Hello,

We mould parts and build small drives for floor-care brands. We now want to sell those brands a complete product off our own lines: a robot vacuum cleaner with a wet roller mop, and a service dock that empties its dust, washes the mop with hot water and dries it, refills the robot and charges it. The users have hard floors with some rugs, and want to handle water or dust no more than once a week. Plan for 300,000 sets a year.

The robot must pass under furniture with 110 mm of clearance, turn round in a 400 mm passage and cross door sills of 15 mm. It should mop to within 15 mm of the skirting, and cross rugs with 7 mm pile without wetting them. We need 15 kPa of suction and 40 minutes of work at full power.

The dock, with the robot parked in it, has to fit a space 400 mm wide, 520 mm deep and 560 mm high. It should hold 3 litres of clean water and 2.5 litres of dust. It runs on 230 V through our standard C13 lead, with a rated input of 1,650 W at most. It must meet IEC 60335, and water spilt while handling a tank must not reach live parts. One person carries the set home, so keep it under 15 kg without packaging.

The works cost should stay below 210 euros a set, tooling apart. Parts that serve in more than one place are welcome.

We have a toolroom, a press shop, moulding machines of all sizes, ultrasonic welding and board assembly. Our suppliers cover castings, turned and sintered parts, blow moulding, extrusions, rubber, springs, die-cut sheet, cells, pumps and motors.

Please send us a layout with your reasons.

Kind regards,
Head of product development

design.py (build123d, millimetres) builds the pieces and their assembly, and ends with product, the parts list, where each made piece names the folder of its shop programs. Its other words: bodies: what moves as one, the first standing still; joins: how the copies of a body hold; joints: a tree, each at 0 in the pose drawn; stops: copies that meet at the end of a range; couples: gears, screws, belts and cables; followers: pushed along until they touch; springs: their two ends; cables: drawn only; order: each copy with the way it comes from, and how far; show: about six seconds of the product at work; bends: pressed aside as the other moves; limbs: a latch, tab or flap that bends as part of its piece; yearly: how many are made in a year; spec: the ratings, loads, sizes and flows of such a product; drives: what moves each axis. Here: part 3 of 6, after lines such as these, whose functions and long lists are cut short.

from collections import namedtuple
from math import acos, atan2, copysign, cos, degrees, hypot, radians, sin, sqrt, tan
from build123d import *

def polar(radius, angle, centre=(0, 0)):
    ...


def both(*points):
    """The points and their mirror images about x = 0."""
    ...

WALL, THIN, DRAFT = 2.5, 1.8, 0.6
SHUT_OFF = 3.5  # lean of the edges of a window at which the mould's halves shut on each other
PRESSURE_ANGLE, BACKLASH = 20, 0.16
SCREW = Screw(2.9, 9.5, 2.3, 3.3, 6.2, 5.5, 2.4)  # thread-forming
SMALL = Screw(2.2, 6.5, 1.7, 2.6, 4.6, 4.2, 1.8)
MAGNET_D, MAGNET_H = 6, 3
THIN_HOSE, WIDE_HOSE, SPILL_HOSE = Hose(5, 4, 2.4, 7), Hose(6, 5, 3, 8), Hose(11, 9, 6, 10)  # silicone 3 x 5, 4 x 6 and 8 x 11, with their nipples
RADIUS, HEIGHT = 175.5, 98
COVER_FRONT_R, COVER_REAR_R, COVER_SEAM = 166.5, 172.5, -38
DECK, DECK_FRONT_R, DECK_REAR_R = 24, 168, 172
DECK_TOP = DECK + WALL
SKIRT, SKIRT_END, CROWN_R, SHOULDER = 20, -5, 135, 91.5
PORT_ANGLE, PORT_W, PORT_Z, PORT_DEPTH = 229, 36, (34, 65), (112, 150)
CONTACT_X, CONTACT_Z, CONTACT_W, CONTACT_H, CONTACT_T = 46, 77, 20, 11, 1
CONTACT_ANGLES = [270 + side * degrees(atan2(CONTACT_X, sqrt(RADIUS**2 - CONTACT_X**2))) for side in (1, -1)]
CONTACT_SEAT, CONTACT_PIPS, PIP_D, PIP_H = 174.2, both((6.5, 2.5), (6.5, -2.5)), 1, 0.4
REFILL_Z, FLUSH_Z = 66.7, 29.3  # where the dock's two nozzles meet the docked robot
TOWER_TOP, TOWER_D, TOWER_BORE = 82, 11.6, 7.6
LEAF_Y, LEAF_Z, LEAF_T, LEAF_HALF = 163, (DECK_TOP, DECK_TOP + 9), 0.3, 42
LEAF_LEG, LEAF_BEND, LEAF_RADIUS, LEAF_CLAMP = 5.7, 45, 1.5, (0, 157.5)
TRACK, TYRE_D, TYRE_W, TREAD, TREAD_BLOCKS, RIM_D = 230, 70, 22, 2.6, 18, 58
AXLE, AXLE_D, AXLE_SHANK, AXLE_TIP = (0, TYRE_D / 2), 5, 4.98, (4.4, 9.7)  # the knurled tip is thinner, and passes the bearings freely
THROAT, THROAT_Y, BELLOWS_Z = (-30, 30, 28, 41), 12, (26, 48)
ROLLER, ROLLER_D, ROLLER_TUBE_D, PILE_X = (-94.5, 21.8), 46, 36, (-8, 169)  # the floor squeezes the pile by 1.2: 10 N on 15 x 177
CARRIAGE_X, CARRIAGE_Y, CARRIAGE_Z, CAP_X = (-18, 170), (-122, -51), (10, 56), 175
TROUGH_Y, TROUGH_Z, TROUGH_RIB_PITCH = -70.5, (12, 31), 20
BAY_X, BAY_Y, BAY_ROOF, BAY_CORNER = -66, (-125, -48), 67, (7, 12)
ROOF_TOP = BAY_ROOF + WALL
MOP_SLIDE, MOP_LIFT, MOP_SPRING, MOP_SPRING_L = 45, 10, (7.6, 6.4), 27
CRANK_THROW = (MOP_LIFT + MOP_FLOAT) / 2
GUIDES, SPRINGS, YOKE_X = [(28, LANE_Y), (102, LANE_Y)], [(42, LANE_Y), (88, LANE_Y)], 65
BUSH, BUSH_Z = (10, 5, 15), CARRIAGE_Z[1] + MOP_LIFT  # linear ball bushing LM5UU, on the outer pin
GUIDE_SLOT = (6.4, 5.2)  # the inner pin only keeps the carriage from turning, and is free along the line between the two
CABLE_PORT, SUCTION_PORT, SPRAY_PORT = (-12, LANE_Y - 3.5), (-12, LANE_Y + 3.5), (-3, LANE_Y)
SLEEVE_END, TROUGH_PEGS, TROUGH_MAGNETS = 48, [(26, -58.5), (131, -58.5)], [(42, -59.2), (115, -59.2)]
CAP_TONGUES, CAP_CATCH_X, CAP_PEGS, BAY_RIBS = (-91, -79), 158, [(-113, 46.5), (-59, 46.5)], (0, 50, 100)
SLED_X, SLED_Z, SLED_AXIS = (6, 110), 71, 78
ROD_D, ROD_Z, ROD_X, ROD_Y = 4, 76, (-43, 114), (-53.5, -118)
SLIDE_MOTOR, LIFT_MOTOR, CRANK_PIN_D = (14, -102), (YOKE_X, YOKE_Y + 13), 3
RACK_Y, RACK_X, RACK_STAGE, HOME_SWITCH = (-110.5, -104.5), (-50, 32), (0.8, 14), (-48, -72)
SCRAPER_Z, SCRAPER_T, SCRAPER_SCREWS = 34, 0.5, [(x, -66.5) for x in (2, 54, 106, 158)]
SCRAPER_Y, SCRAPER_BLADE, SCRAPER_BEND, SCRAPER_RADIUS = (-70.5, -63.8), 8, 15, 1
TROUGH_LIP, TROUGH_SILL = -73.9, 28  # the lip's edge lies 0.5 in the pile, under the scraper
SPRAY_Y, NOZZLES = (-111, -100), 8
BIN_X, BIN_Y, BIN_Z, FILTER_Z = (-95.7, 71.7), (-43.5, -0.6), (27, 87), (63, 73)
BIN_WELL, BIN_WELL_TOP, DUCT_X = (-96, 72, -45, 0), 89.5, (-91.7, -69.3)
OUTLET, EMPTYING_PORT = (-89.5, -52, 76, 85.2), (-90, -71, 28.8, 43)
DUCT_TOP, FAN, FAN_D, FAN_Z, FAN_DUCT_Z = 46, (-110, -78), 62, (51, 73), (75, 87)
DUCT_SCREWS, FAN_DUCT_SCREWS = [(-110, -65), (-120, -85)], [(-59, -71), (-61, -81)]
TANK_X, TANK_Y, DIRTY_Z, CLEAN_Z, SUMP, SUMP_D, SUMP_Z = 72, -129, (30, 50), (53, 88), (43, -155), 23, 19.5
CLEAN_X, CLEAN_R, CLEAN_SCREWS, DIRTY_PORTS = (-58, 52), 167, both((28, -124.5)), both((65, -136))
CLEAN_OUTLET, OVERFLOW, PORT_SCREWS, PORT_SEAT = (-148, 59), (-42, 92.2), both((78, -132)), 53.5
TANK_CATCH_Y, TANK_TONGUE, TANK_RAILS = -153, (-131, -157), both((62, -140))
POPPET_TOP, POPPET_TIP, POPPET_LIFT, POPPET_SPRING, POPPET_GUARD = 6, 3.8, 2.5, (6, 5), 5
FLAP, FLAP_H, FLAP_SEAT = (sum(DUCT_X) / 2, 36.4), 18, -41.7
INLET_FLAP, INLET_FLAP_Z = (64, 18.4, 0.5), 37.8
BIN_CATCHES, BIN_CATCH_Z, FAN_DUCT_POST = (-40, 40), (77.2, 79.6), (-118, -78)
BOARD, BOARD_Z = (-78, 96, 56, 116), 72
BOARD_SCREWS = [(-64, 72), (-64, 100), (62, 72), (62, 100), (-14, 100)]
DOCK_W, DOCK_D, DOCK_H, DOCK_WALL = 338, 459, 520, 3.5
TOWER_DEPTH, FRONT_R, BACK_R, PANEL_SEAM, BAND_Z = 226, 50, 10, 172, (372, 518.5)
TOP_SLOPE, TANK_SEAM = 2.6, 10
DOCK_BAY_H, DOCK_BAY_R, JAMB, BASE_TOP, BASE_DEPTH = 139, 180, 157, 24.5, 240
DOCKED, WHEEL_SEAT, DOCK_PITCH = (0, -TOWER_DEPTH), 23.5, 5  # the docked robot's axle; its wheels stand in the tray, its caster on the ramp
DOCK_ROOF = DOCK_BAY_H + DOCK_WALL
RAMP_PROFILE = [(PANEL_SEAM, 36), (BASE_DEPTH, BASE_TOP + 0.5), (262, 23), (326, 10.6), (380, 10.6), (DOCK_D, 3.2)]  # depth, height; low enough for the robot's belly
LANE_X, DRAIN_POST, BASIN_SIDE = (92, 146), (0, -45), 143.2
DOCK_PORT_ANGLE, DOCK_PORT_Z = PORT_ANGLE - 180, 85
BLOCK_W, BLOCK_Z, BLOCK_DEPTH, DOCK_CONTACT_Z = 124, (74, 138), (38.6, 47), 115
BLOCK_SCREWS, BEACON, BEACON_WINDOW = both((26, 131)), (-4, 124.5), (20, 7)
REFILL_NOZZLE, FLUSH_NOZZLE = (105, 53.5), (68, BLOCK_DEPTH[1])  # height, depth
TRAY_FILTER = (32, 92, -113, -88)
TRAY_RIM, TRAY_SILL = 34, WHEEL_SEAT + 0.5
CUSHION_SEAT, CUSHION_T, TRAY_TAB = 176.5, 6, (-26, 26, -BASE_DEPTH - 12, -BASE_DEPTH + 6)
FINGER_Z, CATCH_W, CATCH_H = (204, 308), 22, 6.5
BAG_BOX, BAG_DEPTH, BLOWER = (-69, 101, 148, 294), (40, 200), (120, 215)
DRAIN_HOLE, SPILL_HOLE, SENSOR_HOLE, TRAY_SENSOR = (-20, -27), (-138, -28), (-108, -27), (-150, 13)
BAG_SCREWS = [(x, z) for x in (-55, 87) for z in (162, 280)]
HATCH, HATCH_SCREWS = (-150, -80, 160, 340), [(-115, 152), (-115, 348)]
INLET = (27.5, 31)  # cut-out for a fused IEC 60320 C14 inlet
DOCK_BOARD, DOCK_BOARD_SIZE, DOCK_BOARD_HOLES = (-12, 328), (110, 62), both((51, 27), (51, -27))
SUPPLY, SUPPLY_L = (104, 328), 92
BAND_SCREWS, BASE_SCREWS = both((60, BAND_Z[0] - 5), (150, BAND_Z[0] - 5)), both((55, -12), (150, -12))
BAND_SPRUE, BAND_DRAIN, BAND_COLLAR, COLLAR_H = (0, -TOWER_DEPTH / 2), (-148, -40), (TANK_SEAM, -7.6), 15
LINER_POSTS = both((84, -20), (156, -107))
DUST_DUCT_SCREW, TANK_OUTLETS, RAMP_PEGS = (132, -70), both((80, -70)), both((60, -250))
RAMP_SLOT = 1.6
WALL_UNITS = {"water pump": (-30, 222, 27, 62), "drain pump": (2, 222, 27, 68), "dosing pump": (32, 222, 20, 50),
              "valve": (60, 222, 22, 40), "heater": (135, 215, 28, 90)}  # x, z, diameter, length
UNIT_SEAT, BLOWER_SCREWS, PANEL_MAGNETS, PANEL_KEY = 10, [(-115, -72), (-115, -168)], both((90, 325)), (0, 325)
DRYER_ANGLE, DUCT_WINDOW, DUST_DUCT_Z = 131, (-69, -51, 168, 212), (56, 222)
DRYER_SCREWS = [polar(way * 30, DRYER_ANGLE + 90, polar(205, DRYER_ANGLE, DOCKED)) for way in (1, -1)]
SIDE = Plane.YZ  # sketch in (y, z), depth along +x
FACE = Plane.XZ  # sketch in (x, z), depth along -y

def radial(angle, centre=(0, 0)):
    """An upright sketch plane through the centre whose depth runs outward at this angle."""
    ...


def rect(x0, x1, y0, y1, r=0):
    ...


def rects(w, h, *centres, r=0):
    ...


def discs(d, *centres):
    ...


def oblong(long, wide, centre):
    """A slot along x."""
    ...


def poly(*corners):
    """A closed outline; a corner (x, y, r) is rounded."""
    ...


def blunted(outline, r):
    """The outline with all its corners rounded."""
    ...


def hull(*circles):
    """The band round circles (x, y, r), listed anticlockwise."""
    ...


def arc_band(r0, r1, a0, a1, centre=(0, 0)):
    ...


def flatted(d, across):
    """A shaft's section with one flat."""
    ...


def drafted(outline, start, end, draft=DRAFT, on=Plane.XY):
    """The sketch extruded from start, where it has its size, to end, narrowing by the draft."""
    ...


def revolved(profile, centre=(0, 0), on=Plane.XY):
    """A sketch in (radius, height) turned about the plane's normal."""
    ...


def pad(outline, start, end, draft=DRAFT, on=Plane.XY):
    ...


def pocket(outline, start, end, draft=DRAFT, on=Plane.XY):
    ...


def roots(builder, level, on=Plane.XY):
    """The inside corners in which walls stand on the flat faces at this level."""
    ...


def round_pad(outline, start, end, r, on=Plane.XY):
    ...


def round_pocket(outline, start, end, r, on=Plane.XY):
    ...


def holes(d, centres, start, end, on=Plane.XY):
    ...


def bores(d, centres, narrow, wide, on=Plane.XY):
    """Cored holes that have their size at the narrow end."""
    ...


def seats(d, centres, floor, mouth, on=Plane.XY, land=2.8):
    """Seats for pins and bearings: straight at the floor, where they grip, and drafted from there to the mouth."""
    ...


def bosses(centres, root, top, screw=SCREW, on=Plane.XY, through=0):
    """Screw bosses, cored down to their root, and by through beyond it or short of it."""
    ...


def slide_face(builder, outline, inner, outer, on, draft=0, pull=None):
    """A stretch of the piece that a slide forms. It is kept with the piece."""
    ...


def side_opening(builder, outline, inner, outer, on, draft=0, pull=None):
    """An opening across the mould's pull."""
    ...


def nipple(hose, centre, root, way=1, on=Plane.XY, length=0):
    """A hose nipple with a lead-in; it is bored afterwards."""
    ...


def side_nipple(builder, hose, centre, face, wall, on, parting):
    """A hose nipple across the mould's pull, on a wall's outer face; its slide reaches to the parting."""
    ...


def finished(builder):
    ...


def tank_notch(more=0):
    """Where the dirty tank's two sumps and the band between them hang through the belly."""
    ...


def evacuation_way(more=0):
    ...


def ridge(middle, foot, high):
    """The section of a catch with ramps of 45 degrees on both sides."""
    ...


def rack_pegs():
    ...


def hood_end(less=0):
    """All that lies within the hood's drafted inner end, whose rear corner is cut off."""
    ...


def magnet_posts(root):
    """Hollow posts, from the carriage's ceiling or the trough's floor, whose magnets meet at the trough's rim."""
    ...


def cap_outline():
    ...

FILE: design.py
def make_mop_end_cap():
    x1, ceiling = CARRIAGE_X[1], CARRIAGE_Z[1] - 2
    with BuildPart() as p:
        pad(cap_outline(), x1 + 2, CAP_X, 0, SIDE)
        pocket(hull((*ROLLER, 17), (ROLLER[0], ROLLER[1] + 10, 17)) - hull((*ROLLER, 16), (ROLLER[0], ROLLER[1] + 10, 16)), CAP_X, CAP_X - 0.4, 0, SIDE)
        pad(discs(9.4, ROLLER), x1 + 2, x1 - 7, on=SIDE)
        bores(4.92, [ROLLER], x1 + 3, x1 - 7, SIDE)
        pad(discs(4.1, *CAP_PEGS), x1 + 2, x1 - 6, on=SIDE)
        pad(rects(10, 1.8, *[(y, ceiling - 1.35) for y in CAP_TONGUES]), x1 + 2, CAP_CATCH_X - 4.5, on=SIDE)
        side_opening(p, rects(3.5, 5.4, *[(CAP_CATCH_X, y) for y in CAP_TONGUES]), ceiling - 2.6, ceiling + 1, Plane.XY)
    return finished(p)


def make_mop_release_handle():
    (y0, y1), top = CARRIAGE_Y, CARRIAGE_Z[1]
    outer = poly((y0, 13), (y0 + 5, 13), (y0 + 5, 33), (y1, 33), (y1, top + 0.3, 3.2), (y0, top + 0.3, 9))
    inner = poly((y0 + 2.45, 0), (y1 - 2.45, 0), (y1 - 2.45, top - 2.45, 1), (y0 + 2.45, top - 2.45, 6.5))
    with BuildPart() as p:
        pad(outer - inner + discs(1.8, (y0 + 2.1, 17), (y1 - 2.1, 36)), CARRIAGE_X[1] + 2.6, CAP_X + 0.6, 0, SIDE)
        pad(outer - inner, CARRIAGE_X[1] + 2.6, CARRIAGE_X[1] + 0.2, 0, SIDE)
    return p.part


def make_mop_trough():
    x0, y1, (z0, z1) = CARRIAGE_X[0] + 2.8, CARRIAGE_Y[1], TROUGH_Z
    with BuildPart() as p:
        pad(rect(x0, CAP_X, TROUGH_Y, y1, 2), z1, z0)
        round_pocket(rect(x0 + 1.6, CAP_X - 1.6, TROUGH_Y + 1.6, y1 - 1.6), z1, z0 + 2.6, 0.8)
        # the lip that takes the wrung water off the pile and leads it over a lowered sill
        pocket(rect(PILE_X[0], PILE_X[1] - 1, TROUGH_Y - 1, TROUGH_Y + 2), z1, TROUGH_SILL)
        pad(poly((TROUGH_LIP, z1), (TROUGH_LIP, z1 - 0.9), (TROUGH_Y + 0.1, TROUGH_SILL - 1.6), (TROUGH_Y + 1.5, TROUGH_SILL - 1.6), (TROUGH_Y + 1.5, TROUGH_SILL),
                 (TROUGH_LIP + 0.6, z1)), PILE_X[0], PILE_X[1] - 1, 0, SIDE)
        pocket(rect(CAP_X - 47, CAP_X - 4, TROUGH_Y + 3, y1 - 3, 1), z0, z0 + 1.2, 0)
        pad(rects(1.2, 13, *[(x0 + 17 + TROUGH_RIB_PITCH * k, TROUGH_Y + 7.5) for k in range(7)]), z0, z0 - 1, 10)
        pad(rects(1.2, 2.4, *[(x0 + 17 + TROUGH_RIB_PITCH * k, TROUGH_Y + 1.6) for k in (7, 8)]), z0, z0 - 1, 10)
        pad(discs(4.2, *TROUGH_PEGS), z0 + 2.6, z1)
        pad(discs(4, *TROUGH_PEGS), z1, z1 + 3, 3)
        magnet_posts(z0 + 2.6)
        pad(rects(1.4, 2.2, *[(x0 + 9, TROUGH_Y + 4 + 3.8 * k) for k in range(4)]), z0 + 2.6, z0 + 10)  # strainer
    return finished(p)


def make_trough_grip():
    z = TROUGH_Z[0] + 1.2
    with BuildPart() as p:
        pad(rect(CAP_X - 18, CAP_X - 5, TROUGH_Y + 3.5, CARRIAGE_Y[1] - 3.5, 1.5), z, z - 2.6, 5)
    return p.part


def spray_outline(less=0):
    x, y = SPRAY_PORT
    return rect(PILE_X[0] + less, PILE_X[1] - 7 - less, SPRAY_Y[0] + less, SPRAY_Y[1] - less) + rect(x - 4 + less, x + 4 - less, SPRAY_Y[1] - 3, y + 4 - less)


def make_spray_bar():
    """It wets the roller's falling side, between scraper and floor."""
    ceiling, pitch = CARRIAGE_Z[1] - 2, 22
    jets = [(PILE_X[0] + 11 + pitch * k, sum(SPRAY_Y) / 2) for k in range(NOZZLES)]
    with BuildPart() as p:
        pad(spray_outline(), ceiling, ceiling - 6)
        pocket(spray_outline(1.6), ceiling, ceiling - 4.4)
        pad(discs(4, *jets), ceiling - 6, ceiling - 8, 15)
        holes(1, jets, ceiling - 8, ceiling - 4)
    return p.part


def make_scraper():
    """Its blade wrings the rising pile, and slopes down from there to the trough."""
    middle = SCRAPER_Z - SCRAPER_T / 2
    with BuildPart() as p:
        with BuildSketch(SIDE.offset(PILE_X[0])):
            with BuildLine():
                knee = (SCRAPER_Y[0], middle)
                FilletPolyline((SCRAPER_Y[1], middle), knee, polar(SCRAPER_BLADE, 180 - SCRAPER_BEND, knee), radius=SCRAPER_RADIUS + SCRAPER_T / 2)
            trace(line_width=SCRAPER_T)
        extrude(amount=PILE_X[1] - PILE_X[0] - 1, dir=(1, 0, 0))
        holes(SMALL.clear, SCRAPER_SCREWS, SCRAPER_Z - SCRAPER_T, SCRAPER_Z)
    return p.part


def mop_motor_screws():
    return [polar(way * 8.5, 0, ROLLER) for way in (1, -1)]


def lead_notch():
    """The way out of the sleeve for the motor's lead."""
    x0 = CARRIAGE_X[0] + 2
    return drafted(rects(6, 10, (CABLE_PORT[1], ROLLER[1] + 15)), x0, x0 + 6.5, 3, SIDE)[0]


def make_mop_motor_sleeve():
    x0, end = CARRIAGE_X[0] + 2, SLEEVE_END
    with BuildPart() as p:
        pad(discs(30.2, ROLLER), x0, end + 2, on=SIDE)
        pad(discs(35, ROLLER), x0, x0 + 3, 0, SIDE)
        pad(rects(1.2, 3, *[(ROLLER[0] + way * 4.2, ROLLER[1] - 15.2) for way in (1, -1)]), x0 + 3, PILE_X[0] - 1, 0, SIDE)
        add(hood_end(2), mode=Mode.INTERSECT)
        pocket(rect(ROLLER[0] - 20, ROLLER[0] + 20, 0, CARRIAGE_Z[0] - 2.95), x0, end + 2, -DRAFT, SIDE)
        pocket(discs(26.6, ROLLER), x0, end, on=SIDE)
        pad(discs(11, ROLLER), end + 2, end + 5, 2, SIDE)
        pocket(discs(7.2, ROLLER), end + 2.5, end, -2, SIDE)
        holes(8, [ROLLER], end + 2.5, end + 5, SIDE)
        holes(3.3, mop_motor_screws(), end, end + 2, SIDE)
        add(lead_notch(), mode=Mode.SUBTRACT)
    return finished(p)


def make_mop_motor_plug():
    """It shuts the sleeve's mouth and its slot, and grips the motor's lead."""
    x0, y = CARRIAGE_X[0] + 2.4, CABLE_PORT[1]
    tongue = rect(y - 3.15, y + 3.15, ROLLER[1] + 10.5, ROLLER[1] + 15.5)
    with BuildPart() as p:
        pad(discs(27, ROLLER) + tongue, x0, x0 + 2, 0, SIDE)
        pad(tongue, x0 + 2, x0 + 6.2, 2, SIDE)
        side_opening(p, discs(2.8, (CABLE_PORT[0] + 0.2, y)), ROLLER[1] + 10, ROLLER[1] + 16, Plane.XY)
    return finished(p)


def make_mop_drive_dog():
    with BuildPart() as p:
        pad(rects(9, 9, (0, 0), r=2), 0, 9)
        chamfer(p.edges().group_by(Axis.Z)[-1], 0.8)
        pocket(flatted(3.92, 3.46), 0, 9, 0)
    return p.part


def roller_plug(depth):
    pad(discs(ROLLER_TUBE_D - 4.14), depth, 0)
    round_pocket(discs(ROLLER_TUBE_D - 8), depth, 2, 1)


def make_mop_drive_plug():
    with BuildPart() as p:
        roller_plug(10)
        pad(discs(16), 2, 10)
        fillet(roots(p, 2), 1)
        pocket(rects(9.2, 9.2, (0, 0), r=2), 10, 0)
    return p.part


def make_mop_end_plug():
    with BuildPart() as p:
        roller_plug(16)
        pad(discs(15), 2, 8.6)
        fillet(roots(p, 2), 1)
        seats(10.92, [(0, 0)], 3.4, 8.6)
        pocket(discs(9), 3.4, 2, 2)
    return p.part


def make_mop_tube():
    with BuildPart() as p:
        pad(discs(ROLLER_TUBE_D) - discs(ROLLER_TUBE_D - 4), 0, PILE_X[1] - PILE_X[0], 0)
    return p.part


def make_mop_pile():
    with BuildPart() as p:
        pad(discs(ROLLER_D) - discs(ROLLER_TUBE_D), 0, PILE_X[1] - PILE_X[0], 0)
    return p.part


def motor_clamps():
    return [(SLIDE_MOTOR[0] + 8.4, SLIDE_MOTOR[1] + 19, 180), (LIFT_MOTOR[0] + 8.4, LIFT_MOTOR[1] + 12, 180)]


def make_mop_sled():
    """A ribbed plate with a lug at each corner; the one beside the pinion holds it down in the rack."""
    (x0, x1), top, (front, rear), rib_top = SLED_X, SLED_Z + 2, ROD_Y, ROD_Z + 4
    lugs = [(x, y) for x in (x0 + 5, x1 - 5) for y in ROD_Y]
    with BuildPart() as p:
        pad(rect(x0, x1, rear - 3.6, front + 3.6), SLED_Z, top, 0)
        pad(rects(10, 7.2, *lugs), top, rib_top)
        ribs = [rect(x - THIN / 2, x + THIN / 2, rear + 4, front - 4) for x, _ in GUIDES + SPRINGS]
        ribs += [rect(x0 + 1, LIFT_MOTOR[0] - 7, front - 5.2, front - 3.4), rect(LIFT_MOTOR[0] + 7, x1 - 1, front - 5.2, front - 3.4)]
        pad(rect(x0 + 1, x1 - 1, rear + 3.4, rear + 5.2) + ribs, top, rib_top)
        fillet(roots(p, top).filter_by(lambda edge: edge.length > 10), 0.9)
        pocket(rect(x0 - 1, RACK_X[1] + MOP_SLIDE + 2.5, RACK_Y[0] - 1, RACK_Y[1] + 1), SLED_Z, top + 0.8, 0)
        pocket(rect(YOKE_X - 14.5, RACK_X[1] + MOP_SLIDE + 2.5, RACK_Y[1], LIFT_MOTOR[1] - 1.5), SLED_Z, top, 0)
        # slot for the inner guide pin, seat for the outer pin's bushing, spring cups
        slot, sleeves = oblong(*GUIDE_SLOT, GUIDES[0]), oblong(*(size + 2 * THIN for size in GUIDE_SLOT), GUIDES[0]) + discs(BUSH[0] + 3.2, GUIDES[1])
        pad(sleeves, top - 0.5, BUSH_Z + BUSH[2])
        pad(sleeves, SLED_Z, BUSH_Z)
        pocket(slot, BUSH_Z, BUSH_Z + BUSH[2], -DRAFT)
        seats(BUSH[0] - 0.08, GUIDES[1:], BUSH_Z, BUSH_Z + BUSH[2], land=7.5)
        pad(discs(12.4, *SPRINGS), top - 0.5, 85)
        round_pocket(discs(9, *SPRINGS), SLED_Z, 83, 0.5)
        # motor cradles
        for x, y in (SLIDE_MOTOR, LIFT_MOTOR):
            pad(rects(THIN, 26, (x - 6.95, y + 14), (x + 6.95, y + 14)), top - 0.5, SLED_AXIS + 3)
            pad(rect(x - 5, x + 5, y - 1.5, y - 0.05) + rect(x - 5, x + 5, y + 24.05, y + 25.2), top, top + 1.4, 0)
        bosses([(x, y) for x, y, _ in motor_clamps()], top, SLED_AXIS + 5, SMALL)
        rods = discs(ROD_D + 0.2, *[(y, ROD_Z) for y in ROD_Y])
        side_opening(p, rods, x1 - 10.5, x1 + 1, SIDE, DRAFT)
        side_opening(p, rods, x0 + 10.5, x0 - 1, SIDE, DRAFT)
    return finished(p)


def make_clamp_tab():
    with BuildPart() as p:
        pad(rect(-3, 6.3, -3.5, 3.5, 1.5), 0, 2, 0)
        holes(SMALL.clear, [(0, 0)], 0, 2)
    return p.part


def make_lift_crank():
    with BuildPart() as p:
        pad(hull((0, 0, 3.6), (CRANK_THROW, 0, 3)), 7.3, 2.3)
        pad(discs(6.6), 2.3, 0, 0)
        holes(CRANK_PIN_D - 0.04, [(CRANK_THROW, 0)], 2.3, 7.3)
        pocket(flatted(2.92, 2.46), 0, 7.3, 0)
    return p.part


def make_slide_rack():
    module, count = RACK_STAGE
    pitch, line, flank = module * radians(180), SLED_AXIS - module * count / 2, tan(radians(PRESSURE_ANGLE))
    root, tip, half = line - 1.25 * module, line + 0.9 * module, pitch / 4 - BACKLASH * module / 2
    outline = [(RACK_X[0], root), (RACK_X[0], ROOF_TOP), (RACK_X[1], ROOF_TOP), (RACK_X[1], root)]
    for x in (SLIDE_MOTOR[0] + pitch * (3.5 - k) for k in range(26)):
        outline += [(x + half + (line - root) * flank, root), (x + half - (tip - line) * flank, tip),
                    (x - half + (tip - line) * flank, tip), (x - half - (line - root) * flank, root)]
    with BuildPart() as p:
        pad(poly(*outline), -RACK_Y[1], -RACK_Y[0], 0, FACE)
        holes(3, rack_pegs(), ROOF_TOP, tip)
    return p.part


# ---------------------------------------------------------------- bin and air ways
def bin_outline(less=0):
    return rect(BIN_X[0] + less, BIN_X[1] - less, BIN_Y[0] + less, BIN_Y[1] - less, 4 - less)


def filter_holders(inset, length):
    return rects(2.2, length, *[(x, y) for x in (-55, 50) for y in (BIN_Y[0] + inset, BIN_Y[1] - inset)])


def make_dust_bin():
    z0, z1 = DECK_TOP, BIN_Z[1]
    with BuildPart() as p:
        pad(bin_outline(), z1, z0)
        round_pocket(bin_outline(THIN), z1, z0 + THIN, THIN / 2)
        pocket(rects(5, 18, (BIN_X[1], sum(BIN_Y) / 2)), z1, OUTLET[3] + 0.2, 0)  # a thumb's way under the top
        pad(filter_holders(3.4, 4), z0 + THIN, FILTER_Z[0])
        pad(rect(DUCT_X[0] - 1.8, DUCT_X[1] + 1.4, BIN_Y[0] + 1.4, FLAP_SEAT + THIN), z0 + THIN, DUCT_TOP + 1.5)
        windows = Sketch([rect(x - 3.3, x + 3.3, BIN_CATCH_Z[0] - 0.2, BIN_CATCH_Z[1] - 0.1).face() for x in BIN_CATCHES])
        side_opening(p, windows + rect(THROAT[0], THROAT[1], THROAT[2] + 1, THROAT[3] + 1, 1.5), -BIN_Y[1] + 3, -BIN_Y[1] - 1, FACE)
        ports = rect(*EMPTYING_PORT, 1.5) + rect(*OUTLET, 1.5)
        side_opening(p, windows + ports, -BIN_Y[0] - 4, -BIN_Y[0] + 1, FACE)
        side_opening(p, rect(*DUCT_X, z0 - 3, FLAP[1] + FLAP_H / 2 + 0.3, 2), -FLAP_SEAT, -BIN_Y[0] + 1, FACE)  # sunk, so that the flap passes the outlet's gasket
    return finished(p)


def make_bin_top():
    """Its four barbs have ramps both ways: they bear the pull that lifts the bin, and let go when a thumb lifts one end with about 20 N."""
    z, (low, high) = BIN_Z[1], BIN_CATCH_Z
    grips = [(-30, sum(BIN_Y) / 2), (6, sum(BIN_Y) / 2)]
    with BuildPart() as p:
        pad(bin_outline(), z, z + 2, 0)
        pad(bin_outline(THIN + 0.1) - bin_outline(THIN + 1.5) - rects(11, 100, *[(x, 0) for x in BIN_CATCHES]), z, OUTLET[3], 0)
        round_pad(rects(27.6, 25.6, *grips, r=7.8), z, z - 9, 1.5 * THIN)
        fillet(roots(p, z).filter_by(lambda edge: any((edge.center() - (*grip, z)).length < 16 for grip in grips)), THIN / 2)
        round_pocket(rects(24, 22, *grips, r=6), z + 2, z - 7.2, THIN / 2)
        pad(filter_holders(3.6, 2.8), z, FILTER_Z[1] + 1.8)
        for edge, out in zip(BIN_Y, (-1, 1)):
            lip = edge - out * (THIN + 0.15)
            pad(rects(8, 1.3, *[(x, lip - out * 0.65) for x in BIN_CATCHES]), z, low - 1)
            side_opening(p, rects(6.4, z - low, *[(x, (z + low) / 2) for x in BIN_CATCHES]), -lip + out * 0.12, -lip - out * 3, FACE)
            for x in BIN_CATCHES:
                pad(poly((lip - out * 0.15, high + 0.1), (lip + out * 0.6, high - 0.65), (lip + out * 0.6, high - 1), (lip - out * 0.15, low + 0.1)), x - 3, x + 3, 0, SIDE)
    return finished(p)


def make_bin_filter():
    x0, x1, y0, y1 = BIN_X[0] + 2.1, BIN_X[1] - 2.1, BIN_Y[0] + 2.1, BIN_Y[1] - 2.1
    (z0, z1), count = FILTER_Z, 50
    steps = [x0 + 2 + (x1 - x0 - 4) * k / count for k in range(count + 1)]
    pleats = [(x, z0 + 0.5 + (k % 2) * 8) for k, x in enumerate(steps)]
    with BuildPart() as p:
        pad(rect(x0, x1, y0, y1, 2.2) - rect(x0 + 2.5, x1 - 2.5, y0 + 2.5, y1 - 2.5), z0, z1, 0)
        pad(poly(*pleats, *[(x, z + 1) for x, z in pleats[::-1]]), -y1 + 2, -y0 - 2, 0, FACE)
        pad(rects(0.8, 16, (x0 + 2.6, (y0 + y1) / 2), (x1 - 2.6, (y0 + y1) / 2)), z1 - 1, z1 + 10, 0)  # pull tabs
    return p.part


def make_filter_gasket():
    """Squeezed against the bin's wall all round, so that no air passes the filter by."""
    with BuildPart() as p:
        pad(bin_outline(THIN - 0.6) - rect(BIN_X[0] + 4.2, BIN_X[1] - 4.2, BIN_Y[0] + 4.2, BIN_Y[1] - 4.2, 1), FILTER_Z[1], FILTER_Z[1] + 2.5, 0)
    return p.part


def make_emptying_flap():
    """Bonded along its top edge: the robot's fan draws it shut, and the dock's suction opens it."""
    with BuildPart() as p:
        pad(rects(DUCT_X[1] - DUCT_X[0] - 1, FLAP_H, (0, 0), r=2), 0, 1, 0)
    return p.part


def make_inlet_flap():
    """Bonded along its top edge inside the bin: air draws it open, and it falls shut behind the dirt."""
    with BuildPart() as p:
        pad(rects(*INLET_FLAP[:2], (0, 0), r=1.5), 0, INLET_FLAP[2], 0)
    return p.part


def make_outlet_gasket():
    x0, x1, z0, z1 = OUTLET
    with BuildPart() as p:
        pad(rect(x0 - 3, x1 + 3, z0 - 2.8, z1 + 3.2, 2) - rect(*OUTLET, 1), 0, 2, 0)
    return p.part


def emptying_gasket_outline():
    (x0, x1), top = DUCT_X, DUCT_TOP
    return [(x0 - 3, DECK_TOP), (x0, DECK_TOP), (x0, top, 1), (x1, top, 1), (x1, DECK_TOP), (x1 + 3.5, DECK_TOP), (x1 + 3.5, top + 4.5, 2), (x0 - 3, top + 4.5, 2)]


def make_emptying_gasket():
    """An arch between bin and emptying duct; the deck, on which the bin stands, closes it below."""
    with BuildPart() as p:
        pad(poly(*emptying_gasket_outline()), 0, 2, 0)
    return p.part


def port_funnel(less=0):
    corner = lambda r, across: polar(r, PORT_ANGLE, polar(across, PORT_ANGLE + 90))
    half = PORT_W / 2 + 2 - less
    return poly(corner(162 + less, -half), corner(190, -half), corner(190, half), corner(150 + less, half))


def make_duct_cover():
    top, within = DUCT_TOP + 2, discs(2 * DECK_REAR_R + 0.4) & rect(-200, BAY_X - WALL - 0.2, -200, BAY_Y[1] + 0.6)
    with BuildPart() as p:
        pad((evacuation_way(2) + discs(FAN_D - 2, FAN)) & within, DUCT_TOP, top, 0)
        pad(rect(DUCT_X[0] + 0.2, DUCT_X[1] - 0.2, BAY_Y[1], BIN_WELL[2]), DUCT_TOP, top, 0)
        pad(rect(*DUCT_X, BIN_WELL[2] - 1.35, BIN_WELL[2] + 0.65), DUCT_TOP, top + 2.8)  # carries the gasket
        pad(port_funnel() & within, top, PORT_Z[1] + 2)
        pocket(port_funnel(2), DUCT_TOP, PORT_Z[1])
        holes(SCREW.clear, DUCT_SCREWS, DUCT_TOP, top)
    return p.part


def foam_ring(outer, inner, thick):
    with BuildPart() as p:
        pad(discs(outer) - discs(inner), 0, thick, 0)
    return p.part


def make_fan_seat():
    return foam_ring(FAN_D - 4, 36, 4)


def make_fan_gasket():
    return foam_ring(42, 30, 3)


def fan_duct_outline(less=0):
    x0, x1 = OUTLET[0] - 3 + less, OUTLET[1] + 2.7 - less
    bend = (OUTLET[1] - 1.3, -52, 4 - less)
    return hull((*FAN, 22 - less), bend, (OUTLET[0] + 1, -52, 4 - less)) + rect(x0, x1, -52, BIN_WELL[2] + 0.25 + 2 * less)


def make_fan_duct():
    z0, z1 = FAN_DUCT_Z
    with BuildPart() as p:
        pad(fan_duct_outline(), z0, z1)
        pad(rect(-88, FAN_DUCT_SCREWS[0][0] + 4, FAN_DUCT_SCREWS[1][1] - 4, -56, 3), z0, z0 + THIN, 0)
        round_pocket(fan_duct_outline(2), z1, z0 + THIN, THIN / 2)
        holes(30, [FAN], z0, z0 + THIN)
        holes(SMALL.clear, FAN_DUCT_SCREWS, z0, z0 + THIN)
    return p.part


def make_fan_duct_lid():
    with BuildPart() as p:
        pad(fan_duct_outline(), FAN_DUCT_Z[1], FAN_DUCT_Z[1] + THIN, 0)
        pad(discs(39.6, FAN) - discs(37.2, FAN), FAN_DUCT_Z[1], FAN_DUCT_Z[1] - 1.2, 0)
    return p.part


def make_exhaust_duct():
    with BuildPart() as p:
        pad(rects(20, 22, (0, 0), r=4) - rects(15.4, 17.4, (0, 0), r=1.7), 0, 22, 0)
    return p.part


def make_silencer_foam():
    with BuildPart() as p:
        pad(rects(21, 44, (0, 22), r=2), 0, 10, 0)
    return p.part


# ---------------------------------------------------------------- water tanks
def dirty_outline(less=0):
    return discs(2 * (RADIUS - 0.2 - less)) & rect(-TANK_X + less, TANK_X - less, -200, TANK_Y - less)


def make_dirty_tank():
    z0, z1 = DIRTY_Z
    with BuildPart() as p:
        pad(dirty_outline() + (discs(2 * RADIUS - 0.4) & rect(-TANK_X, TANK_X, -200, -150)), z1, SKIRT)
        pocket(discs(2 * (COVER_REAR_R + 0.4)), SKIRT, z0)
        pad(tank_notch() & discs(2 * RADIUS - 1.2), z0, SUMP_Z)
        round_pocket(dirty_outline(2), z1, z0 + 2, 1)
        round_pocket(tank_notch(-2) & discs(2 * RADIUS - 5.4), z0 + 3, SUMP_Z + 2, 0.8)
        holes(17.04, [SUMP], SUMP_Z, SUMP_Z + 2)
        # a horseshoe that keeps sills off the valve's stem and lets the dock's pin in from behind
        shoe = lambda r: hull((*SUMP, r), (SUMP[0], SUMP[1] - 30, r))
        pad((shoe(SUMP_D / 2 - 0.15) - shoe(10)) & rect(0, 100, SUMP[1] - 8, 0), SUMP_Z, SUMP_Z - POPPET_GUARD)
        # the lip that it is pulled out by, and the ridge behind which the chassis' catch stands
        pad(arc_band(RADIUS - 3.2, RADIUS - 1.2, 261, 279), SUMP_Z, SUMP_Z - 3)
        pad(ridge(TANK_CATCH_Y + 2.1, z0, -1.5), -4, 4, 0, SIDE)
        side_opening(p, discs(8, (0, FLUSH_Z)), 171, 180, radial(270))
    return finished(p)


def make_dirty_tank_lid():
    """It plugs into the tank on its gasket, and comes off for rinsing."""
    z = DIRTY_Z[1]
    with BuildPart() as p:
        pad(dirty_outline(), z, z + 2, 0)
        chamfer(p.edges().group_by(Axis.Z)[-1].sort_by(Axis.Y)[-1], 1)
        pad(discs(4.6, SUMP), z, SUMP_Z + POPPET_TOP + POPPET_LIFT)  # guides the drain valve's spring, and stops its lift
        pad(dirty_outline(3) - dirty_outline(4.3), z, z - 3, 0)
        holes(3, DIRTY_PORTS, z, z + 2)
    return p.part


def make_dirty_tank_gasket():
    with BuildPart() as p:
        pad(blunted(dirty_outline(1.75), 1.25) - dirty_outline(3.1), DIRTY_Z[1], DIRTY_Z[1] - 2.6, 0)
    return p.part


def make_tank_port():
    """It keeps a hose on the chassis; the dirty tank slides in under its gasket."""
    reach = hypot(*(a - b for a, b in zip(PORT_SCREWS[0], DIRTY_PORTS[0])))
    with BuildPart() as p:
        pad(hull((0, 0, 5.5), (reach, 0, 3.2)), 0, 2, 0)
        nipple(THIN_HOSE, (0, 0), 2)
        bores(THIN_HOSE.way - 0.2, [(0, 0)], 2 + THIN_HOSE.length, 0)
        holes(SMALL.clear, [(reach, 0)], 0, 2)
    return p.part


def make_tank_port_gasket():
    return foam_ring(10, 3.5, 2.2)


def make_drain_valve_seat():
    with BuildPart() as p:
        pad(discs(19.6), -1, 0, 0)
        pad(discs(17), 0, 2, 0)
        pocket(Sketch([arc_band(3, 6.8, a + 12, a + 48).face() for a in range(0, 360, 60)]), -1, 2, 0)
        holes(3.3, [(0, 0)], -1, 2)
    return p.part


def make_drain_valve():
    """A poppet: its spring holds it shut against the tank's vacuum, and a pin in the dock's tray lifts it."""
    with BuildPart() as p:
        add(revolved(poly((0, -POPPET_TIP), (1.4, -POPPET_TIP, 1), (1.55, 2), (8, 2), (8, 3.2), (2.3, 3.2), (2.2, POPPET_TOP), (0, POPPET_TOP))))
    return p.part


def clean_outline(less=0):
    return discs(2 * (CLEAN_R - less)) & rect(CLEAN_X[0] + less, CLEAN_X[1] - less, -200, TANK_Y - less)


def make_clean_tank():
    z0, z1 = CLEAN_Z
    with BuildPart() as p:
        pad(clean_outline(), z1, z0)
        round_pocket(clean_outline(THIN), z1, z0 + THIN, THIN / 2)
        side_opening(p, discs(8, (0, REFILL_Z)), CLEAN_R - 3, CLEAN_R + 1, radial(270))
        side_nipple(p, THIN_HOSE, CLEAN_OUTLET, CLEAN_X[1] - 0.3, THIN, SIDE, z1)
    return finished(p)


def make_clean_tank_lid():
    """With a dome and a nipple for the hose that vents the tank and takes its overflow out of the robot."""
    z, (x, high) = CLEAN_Z[1], OVERFLOW
    with BuildPart() as p:
        pad(clean_outline() + rects(9, 12, *[(x, y - 2.5) for x, y in CLEAN_SCREWS], r=3), z, z + THIN, 0)
        pad(blunted(clean_outline(THIN + 0.1), THIN / 2) - clean_outline(THIN + 1.3), z, z - 1.5, 0)
        holes(SMALL.clear, CLEAN_SCREWS, z, z + THIN)
        pad(rect(x - 3.4, x + 3.4, TANK_Y - 7.4, TANK_Y - 1.6), z + THIN, high + 2.8)
        pocket(rect(x - 1.8, x + 1.8, TANK_Y - 5.8, TANK_Y - 3.2), z, high + 1.3)
        side_nipple(p, THIN_HOSE._replace(length=8), (-x, high), TANK_Y - 1.6, 1.6, radial(90), z + THIN)
    return finished(p)


def make_charging_contact():
    with BuildPart() as p:
        pad(rects(CONTACT_W, CONTACT_H, (0, 0), r=1.3), 0, CONTACT_T, 0)
    return p.part


def make_dock_contact():
    """With four embossed pips, which touch the robot's contact."""
    with BuildPart() as p:
        add(make_charging_contact())
        pad(discs(PIP_D + 2 * PIP_H, *CONTACT_PIPS), CONTACT_T, CONTACT_T + PIP_H, 45)
        pocket(discs(PIP_D + 2 * PIP_H, *CONTACT_PIPS), 0, PIP_H, 45)
    return p.part


def make_bumper_spring():
    with BuildPart() as p:
        with BuildSketch():
            with BuildLine():
                tip = polar(LEAF_LEG, LEAF_BEND, (LEAF_HALF, LEAF_T / 2))
                FilletPolyline((-tip[0], tip[1]), (-LEAF_HALF, LEAF_T / 2), (LEAF_HALF, LEAF_T / 2), tip, radius=LEAF_RADIUS + LEAF_T / 2)
            trace(line_width=LEAF_T)
        extrude(amount=LEAF_Z[1] - LEAF_Z[0])
    return p.part


def make_main_board():
    x0, x1, y0, y1 = BOARD
    with BuildPart() as p:
        pad(rect(x0, x1, y0, y1, 4), 0, 1.6, 0)
        holes(3.2, BOARD_SCREWS, 0, 1.6)
    return p.part


# ---------------------------------------------------------------- dock
def tower_plan(less=0, depth=PANEL_SEAM):
    """The tower from above; its sides close in toward the back by their draft."""
    front, back = DOCK_W / 2 - less, DOCK_W / 2 - less - PANEL_SEAM * tan(radians(DRAFT))
    spread = back + (front - back) * depth / PANEL_SEAM
    return poly((-spread, -depth), (spread, -depth), (back, -less, BACK_R - less), (-back, -less, BACK_R - less))


def band_plan(less=0):
    half = DOCK_W / 2 - less
    return poly((-half, less - TOWER_DEPTH, FRONT_R - less), (half, less - TOWER_DEPTH, FRONT_R - less), (half, -less, BACK_R - less), (-half, -less, BACK_R - less))


def docked(x, y, z):
    """Where a point of the robot lies when it has backed in."""
    ahead, up = polar(hypot(y, z - AXLE[1]), degrees(atan2(z - AXLE[1], y)) - DOCK_PITCH)
    return (-x, DOCKED[1] - ahead, WHEEL_SEAT + AXLE[1] + up)


def contact_planes():
    """Each of the dock's contacts faces the robot's centre."""
    return [radial(angle - 180, DOCKED) for angle in CONTACT_ANGLES]


def top_plane(z):
    """The top falls toward the back."""
    return Plane((0, -TOWER_DEPTH, z), (1, 0, 0), (0, *polar(1, 90 - TOP_SLOPE)))


TANK_LID_PLACE = top_plane(DOCK_H - DOCK_WALL).location * Pos(0, TOWER_DEPTH, DOCK_WALL - DOCK_H)


def unit_screws(x, z, d, length):
    return [(x, z + way * (length / 2 + 5)) for way in (1, -1)]


def dock_board_screws():
    return [(DOCK_BOARD[0] + x, DOCK_BOARD[1] + z) for x, z in DOCK_BOARD_HOLES]


def supply_screws():
    return [(SUPPLY[0] + way * (SUPPLY_L / 2 + 4), SUPPLY[1]) for way in (1, -1)]


def jamb_outline():
    """What the tower's sides give up to the bay."""
    return poly((-JAMB, DOCK_BAY_H - 1, 3), (-JAMB, 37, 12), (-PANEL_SEAM - 8, 35), (-PANEL_SEAM - 8, DOCK_BAY_H + 0.4))

def make_dock_tower():
    top, (x0, x1, z0, z1) = BAND_Z[0], HATCH
    fittings = [s for unit in WALL_UNITS.values() for s in unit_screws(*unit)] + dock_board_screws() + supply_screws()
    with BuildPart() as p:
        pad(tower_plan(), 0, top, 0)
        pocket(tower_plan(DOCK_WALL, PANEL_SEAM + 1), 0, top, 0)
        pocket(jamb_outline() + rect(-PANEL_SEAM - 5, -PANEL_SEAM + 2, *FINGER_Z, 1.5), -180, 180, 0, SIDE)
        # ledges for band and base, vents behind the supply, stand-offs for the bag box, bosses, hatch
        pad(rect(-158, 158, top - 4.3, top) + rect(-158, 158, BASE_TOP - DOCK_WALL - 3.7, BASE_TOP - DOCK_WALL), DOCK_WALL, 18, on=FACE)
        under_ledges = [p.edges().sort_by_distance((0, -DOCK_WALL, z))[0] for z in (top - 4.3, BASE_TOP - DOCK_WALL - 3.7)]
        fillet(under_ledges, DOCK_WALL / 2)  # base and band lie flat on their tops
        pocket(rects(9, 14, *BAND_SCREWS, (TANK_SEAM, top - 5)), DOCK_WALL, 19, -DRAFT, FACE)
        holes(SCREW.clear, BAND_SCREWS, 0, DOCK_WALL, FACE)
        pocket(rects(80, 4, *[(SUPPLY[0], SUPPLY[1] + 7 * k) for k in range(-5, 5)], r=1.6), 0, DOCK_WALL, on=FACE)
        pad(discs(TOWER_D, *BAG_SCREWS), DOCK_WALL, BAG_DEPTH[0] - 6, on=FACE)
        pocket(discs(TOWER_BORE, *BAG_SCREWS), 0, BAG_DEPTH[0] - 6 - WALL, on=FACE)
        holes(SCREW.clear, BAG_SCREWS, 0, BAG_DEPTH[0], FACE)
        bosses(fittings, DOCK_WALL, UNIT_SEAT, on=FACE, through=2)
        pad(rect(x0 - 9, x1 + 9, z0 - 17, z1 + 17, 6), DOCK_WALL, 5, 0, FACE)
        pocket(rect(x0 - 6, x1 + 6, z0 - 14, z1 + 14, 4), 0, WALL, 0, FACE)
        pocket(rect(*HATCH, 4), 0, 5, 0, FACE)
        bosses(HATCH_SCREWS, 5, 11, on=FACE, through=WALL)
        side_opening(p, discs(SCREW.clear, *BASE_SCREWS), BASE_TOP - DOCK_WALL + 0.2, 15, Plane.XY)
        # its ends stand square on the floor and under the band: slides form them
        ends = rect(-DOCK_W / 2 - 5, DOCK_W / 2 + 5, -PANEL_SEAM, 0)
        slide_face(p, ends, 0, -1, Plane.XY)
        slide_face(p, ends, top, top + 1, Plane.XY)
        slide_face(p, rect(-158, 158, -18, -DOCK_WALL), top - 1, top, Plane.XY)
    return finished(p)


def make_dock_back_cover():
    x0, x1, z0, z1 = HATCH
    middle = (x0 + x1) / 2
    with BuildPart() as p:
        pad(rect(x0 - 5.7, x1 + 5.7, z0 - 13.7, z1 + 13.7, 3.7), 0, WALL, 0, FACE)
        pocket(rects(60, 4, *[(middle, z0 + 8 + 7 * k) for k in range(18)], r=1.6), 0, WALL, 0, FACE)
        pocket(rects(*INLET, (middle, z1 - 25), r=1), 0, WALL, 0, FACE)
        holes(SCREW.clear, HATCH_SCREWS, 0, WALL, FACE)
    return p.part


def make_dock_band():
    """A tub without a screw hole in its floor: what is spilt in it runs down a hose, past the electrics, to the floor."""
    (z0, z1), floor = BAND_Z, BAND_Z[0] + DOCK_WALL
    with BuildPart() as p:
        pad(band_plan(), z1, z0)
        fillet(p.edges().group_by(Axis.Z)[0], 1.2)
        round_pocket(band_plan(DOCK_WALL), z1, floor, DOCK_WALL / 2)
        split(bisect_by=top_plane(z1), keep=Keep.BOTTOM)
        # the sprue's stub, ribs under the tanks, holes for their seals, drain, a collar for the level sensors' leads, lugs for the screws
        pad(discs(5, BAND_SPRUE), z0, z0 - SPILL_HOSE.length)
        pad(rects(2, 170, *both((25, -115), (135, -115))), floor, z0 + 6, 0)
        holes(14, TANK_OUTLETS, z0, floor)
        nipple(SPILL_HOSE, BAND_DRAIN, z0, -1)
        bores(SPILL_HOSE.way, [BAND_DRAIN], z0 - SPILL_HOSE.length, floor)
        pad(discs(7, BAND_COLLAR), floor - 1, floor + COLLAR_H)
        bores(4, [BAND_COLLAR], floor + COLLAR_H, z0)
        pad(rects(7, 9, *[(x, -DOCK_WALL - 4.5) for x, _ in BAND_SCREWS]), z0, z0 - 9)
        side_opening(p, discs(SCREW.pilot, *BAND_SCREWS) + rects(3.4, 2.2, *[(x, z0 - 1.2) for x, _ in BAND_SCREWS]), 11, 0, FACE)
    return finished(p)


def make_dock_panel():
    z0, z1, lip = DOCK_BAY_H, BAND_Z[0] - 0.5, 8
    inner, posts = TOWER_DEPTH - DOCK_WALL, [*PANEL_MAGNETS, PANEL_KEY]

    def body(less):
        solid = drafted(band_plan(less), z0 + less, z1 + less, 0)[0]
        return solid.fillet(lip - less, solid.edges().group_by(Axis.Z)[0])

    with BuildPart() as p:
        add(body(0))
        add(body(DOCK_WALL), mode=Mode.SUBTRACT)
        pocket(rect(-200, 200, -PANEL_SEAM - 0.8, 10) + band_plan(lip + 1).face(), z0, z1, 0)
        pocket(rect(-CATCH_W / 2 - 1, CATCH_W / 2 + 1, z1 - CATCH_H - 1, z1 + 3, 2) - rect(-CATCH_W / 2, CATCH_W / 2, z1 - CATCH_H, z1 + 5, 1.2), TOWER_DEPTH, TOWER_DEPTH - 0.8, 0, FACE)
        pad(discs(MAGNET_D + 3.6, *posts), inner, BAG_DEPTH[1], on=FACE)
        holes(MAGNET_D + 0.05, posts, BAG_DEPTH[1], BAG_DEPTH[1] + MAGNET_H, FACE)
        holes(4.4, posts, BAG_DEPTH[1], inner, FACE)
        pad(rect(-110, 110, z1 - 22, z1 - 20) + rect(-110, 110, DOCK_ROOF + 0.05, DOCK_ROOF + 2.05), inner, inner - 12, on=FACE)
        ends = rect(-DOCK_W / 2 - 5, DOCK_W / 2 + 5, -TOWER_DEPTH, -PANEL_SEAM - 0.8)  # square ends, which slides form
        slide_face(p, ends, z0, z0 - 1, Plane.XY)
        slide_face(p, ends, z1, z1 + 1, Plane.XY)
    return finished(p)


def bay_plan(more=0):
    """The bay that the robot backs into: an arc, a flat for the rear block, and flared jambs."""
    r, half = DOCK_BAY_R + 0.6 + more, BLOCK_W / 2 + 2 + more
    flare = poly((-148 - more, -122 + more), (-190 - more, -JAMB - 46 + more), (190 + more, -JAMB - 46 + more), (148 + more, -122 + more))
    return discs(2 * r, DOCKED) + rect(-half, half, -100, -37.4 + more) + flare


def dust_duct_plan(less=0):
    left, right = (polar(way * (24 - less), DOCK_PORT_ANGLE + 90, polar(183.3 + less, DOCK_PORT_ANGLE, DOCKED)) for way in (1, -1))
    return poly(left, right, (158 - less, -81 + less / 2), (158 - less, -44 - less), (left[0], -44 - less)) if not less else Sketch([Face(dust_duct_plan().face().outer_wire().offset_2d(-less, Kind.INTERSECTION))])


def make_dock_liner():
    roof = DOCK_BAY_H
    within = tower_plan(DOCK_WALL + 0.3, JAMB)
    with BuildPart() as p:
        pad(bay_plan(3) & within, roof, BASE_TOP)
        pocket(bay_plan(), BASE_TOP, roof)
        pad(tower_plan(DOCK_WALL + 0.3, PANEL_SEAM - 1) + band_plan(9.5).face(), roof, DOCK_ROOF, 0)
        fillet(roots(p, roof).filter_by(lambda edge: edge.center().Y > -122), 1)
        pocket(dust_duct_plan(-0.1), roof, roof - 1, 0)  # a flat seat for the dust duct
        # hollow posts down to the base, bosses for the suction motor, ways for duct, hoses and cables
        pad(discs(14.4, *LINER_POSTS), roof, BASE_TOP + 8)
        pocket(discs(10, *LINER_POSTS), DOCK_ROOF, BASE_TOP + 8 + WALL)
        holes(SCREW.clear, LINER_POSTS, BASE_TOP, roof)
        bosses(BLOWER_SCREWS, DOCK_ROOF, DOCK_ROOF + 8)
        pocket(dust_duct_plan(0.6) + rects(72, 14, (0, -20), r=5) + rects(56, 14, (-125, -18), r=5), roof, DOCK_ROOF, 0)
        side_opening(p, rects(32, 47.6, (118.3, DOCK_PORT_Z), r=5) + rects(30, 12, (-119, BASE_TOP + 19), r=3), 112, 68, FACE, DRAFT)
        side_opening(p, discs(SCREW.clear, *BLOCK_SCREWS) + discs(8, (0, REFILL_NOZZLE[0]), (0, FLUSH_NOZZLE[0]), BEACON, *both((CONTACT_X, DOCK_CONTACT_Z))), 39, 30, FACE)
    return finished(p)


def basin_plan(less=0):
    return discs(2 * (174 - less), DOCKED) & rect(-142 + less, 142 - less, -BASE_DEPTH + 4.5 + less, 0)


def base_plan(less=0):
    half = LANE_X[1] - less
    return tower_plan(DOCK_WALL + 0.3 + less, PANEL_SEAM - less) + rect(-half, half, -BASE_DEPTH + 0.3 + less, -100)


def base_opening():
    """The base is open behind, over the tower's ledge."""
    return drafted(rect(-161.3, 161.3, -12, -2.5), 0, BASE_TOP - DOCK_WALL, SHUT_OFF)[0]


def make_dock_base():
    under = BASE_TOP - DOCK_WALL
    cheek = [(LANE_X[1] + 0.5, -136), (152, -136), (164.6, -160), (164.6, -PANEL_SEAM + 0.5), (LANE_X[1] + 0.5, -PANEL_SEAM + 0.5)]
    hollow = [(149.5, -139), (150.5, -139), (161.6, -161), (161.6, -168.5), (149.5, -168.5)]
    with BuildPart() as p:
        pad(base_plan(), 0, BASE_TOP)
        pocket(base_plan(DOCK_WALL), 0, under)
        pad(basin_plan(-WALL) & rect(-BASIN_SIDE, BASIN_SIDE, -BASE_DEPTH + 3, 0), under, 0.5)
        fillet(roots(p, under), 1.5)
        add(base_opening(), mode=Mode.SUBTRACT)
        round_pocket(basin_plan(), BASE_TOP, 3.5, 1.5)
        for side in (1, -1):
            pad(poly(*[(side * x, y) for x, y in cheek]), BASE_TOP, RAMP_PROFILE[0][1])
            pocket(poly(*[(side * x, y) for x, y in hollow]), under - 2, RAMP_PROFILE[0][1] - DOCK_WALL)
        pocket(rect(TRAY_TAB[0] - 1, TRAY_TAB[1] + 1, *TRAY_TAB[2:]), BASE_TOP, under + 0.5, 0)
        # drain post, open in front for the hose that dips into the tray: tongue and pegs for the ramp, bosses
        pad(discs(13, DRAIN_POST), BASE_TOP, 48)
        holes(8, [DRAIN_POST, DRAIN_HOLE, SENSOR_HOLE], under, 48)
        holes(SPILL_HOSE.d, [SPILL_HOLE], under, BASE_TOP)
        pocket(rects(7.4, 8, (0, DRAIN_POST[1] - 4)), 48, 35)
        pad(rect(-80, 80, -BASE_DEPTH - 17, -BASE_DEPTH + 1, 0), 0, WALL, 0)
        pad(discs(4.3, *RAMP_PEGS), WALL, WALL + 3, 0)
        bosses(LINER_POSTS + DRYER_SCREWS, BASE_TOP, BASE_TOP + 8)
        bosses(BASE_SCREWS, BASE_TOP, BASE_TOP + 4, through=DOCK_WALL)
        pad(discs(TOWER_D, DUST_DUCT_SCREW), BASE_TOP, DUST_DUCT_Z[0])
        pocket(discs(TOWER_BORE, DUST_DUCT_SCREW), under, DUST_DUCT_Z[0] - WALL)
        holes(SCREW.clear, [DUST_DUCT_SCREW], under, DUST_DUCT_Z[0])
    return p.part


def ramp_body(drop=0):
    """All that lies under the ramp's top, lowered by drop."""
    (first, high), (last, low) = RAMP_PROFILE[0], RAMP_PROFILE[-1]
    line = [(-first + 8, high + 1 - drop), *[(-d, z - drop, 60) for d, z in RAMP_PROFILE[1:-1]], (-last - 2, low - drop)]
    return drafted(poly(*line, (-last - 2, -5), (-first + 8, -5)), -180, 180, 0, SIDE)[0]


def ramp_plan(less=0):
    half, seam = DOCK_W / 2 - less, -PANEL_SEAM - 0.3 - less
    return poly((-half, less - DOCK_D, FRONT_R - less), (half, less - DOCK_D, FRONT_R - less), (half, seam), (LANE_X[1] + 0.3 + less, seam),
                (LANE_X[1] + 0.3 + less, -BASE_DEPTH - less), (-LANE_X[1] - 0.3 - less, -BASE_DEPTH - less), (-LANE_X[1] - 0.3 - less, seam), (-half, seam))


def tab_notch():
    """Where a finger gets under the tray's tab."""
    x0, x1, y0, y1 = TRAY_TAB
    return drafted(rect(x0 - 1.3, x1 + 1.3, y0 - 1.3, y1), BASE_TOP + 2, 10, SHUT_OFF)[0]


def ramp_sockets(d):
    """A round socket for the right peg; that of the left one is a slot toward it."""
    right, left = RAMP_PEGS
    return discs(d, right) + oblong(d + RAMP_SLOT, d, left)


def make_dock_ramp():
    x0, x1 = LANE_X
    lane = [(x0 + 8, -BASE_DEPTH + 1), (x1, -BASE_DEPTH + 1), (x1, -310), (x1 - 16, -432, 10), (x0 - 14, -432, 6), (x0 + 6, -318)]
    with BuildPart() as p:
        pad(ramp_plan(), 0, 40)
        add(ramp_body(), mode=Mode.INTERSECT)
        ribs = drafted(rects(2, 180, *both((30, -335), (88, -335), (120, -335))) + ramp_sockets(8.4), 26, 0)
        room = drafted(ramp_plan(DOCK_WALL) & rect(-200, 200, -436, 0), 0, 40)[0] & ramp_body(3.4)
        add(room.cut(*ribs), mode=Mode.SUBTRACT)
        pocket(rect(-81, 81, -BASE_DEPTH - 18, -BASE_DEPTH + 1), 0, WALL + 0.05, 0)
        pocket(ramp_sockets(4.6), 0, BASE_TOP - 4)
        add(tab_notch(), mode=Mode.SUBTRACT)
        # sunk wheel lanes with grip ribs, and a hollow in the caster's track
        grips = drafted(rects(x1 - x0 - 16, 2.4, *both(*[((x0 + x1) / 2 + 4, -266 - 7 * k) for k in range(6)])), 10, 30, 0)
        sunk = [drafted(poly(*[(side * x, *rest) for x, *rest in lane]), 40, 0, 0)[0] for side in (1, -1)] + drafted(rects(40, 16, (0, -408), r=7), 40, 0, 0)
        add([s for body in sunk for s in body.cut(ramp_body(1.1), *grips).solids()], mode=Mode.SUBTRACT)
    return p.part


def tray_dip():
    """The tray is low in front, for the belly to pass."""
    return poly((-2 * BASE_DEPTH, TRAY_SILL), (-222, TRAY_SILL), (-160, TRAY_RIM), (-2 * BASE_DEPTH, TRAY_RIM))


def make_wash_tray():
    z0, rim, sill, bar, chock = 3.5, TRAY_RIM, TRAY_SILL, 30, WHEEL_SEAT + 5
    floor, pads = z0 + 2, both((TRACK / 2, -212))
    scrub_y, (pin_x, pin_y, stem) = docked(0, *ROLLER)[1], docked(*SUMP, SUMP_Z - POPPET_TIP)
    tread_y = DOCKED[1] + sqrt(AXLE[1]**2 - (WHEEL_SEAT + AXLE[1] - chock)**2)
    x0, x1, y0, y1 = TRAY_FILTER
    with BuildPart() as p:
        round_pad(basin_plan(0.5), rim, z0, 1.5)
        pocket(basin_plan(2.5), rim, floor)
        pocket(tray_dip(), -150, 150, 0, SIDE)
        # scrub bar with its studs, wheel pads, baffles, filter box, the pin that lifts the robot's drain valve, pull tab
        pad(rects(196, 30, (-32, scrub_y), r=4) + rects(20, 18, (pin_x, pin_y), r=3), floor, bar)
        pocket(rects(192, 26, (-32, scrub_y), r=2) + rects(16, 14, (pin_x, pin_y), r=1), z0, bar - 2)
        pad(discs(3.6, *[(-122 + 12 * k + 6 * row, scrub_y - 6 + 12 * row) for k in range(15) for row in (0, 1)]), bar, bar + 2.5, 15)
        pad(rects(38, 39, *pads, r=4), floor, WHEEL_SEAT - 1.5)
        pocket(rects(34, 35, *pads, r=2), z0, WHEEL_SEAT - 3.5)
        pad(rects(32, 2, *[(x, y + 7 * k) for x, y in pads for k in (-2, -1, 0, 2)]), WHEEL_SEAT - 1.5, WHEEL_SEAT, 10)
        pad(rects(26, 3, *both((TRACK / 2, tread_y + 1.5))), WHEEL_SEAT - 1.5, chock)  # both tyres run against these chocks, which squares the robot
        pad(rects(170, 2, (0, -98)) - rect(x0 + 1, 100, y0, y1), floor, rim)
        pad(rects(170, 2, (0, -170)) + rects(2, 50, (-30, -203), (30, -203)), floor, sill)
        pad(rect(*TRAY_FILTER, 4) - rect(x0 + 2.2, x1 - 2.2, y0 + 2.2, y1 - 2.2, 1.8), floor, rim + 3)
        pocket(rects(1.6, y1 - y0 + 2, *[(x0 + 12 * k, (y0 + y1) / 2) for k in range(1, 5)]), floor, rim + 3, -DRAFT)
        pad(rects(12, 10, (pin_x, pin_y), r=1), bar, stem - 0.5)
        pocket(rects(8, 6, (pin_x, pin_y)), bar - 2, stem - 2.5)
        pad(rects(11.4, 9.4, (pin_x, pin_y)), stem - 0.5, stem + 1.7, 45)
        pad(rect(*TRAY_TAB, 3), sill - 2.3, sill - 0.3, 0)
    return p.part
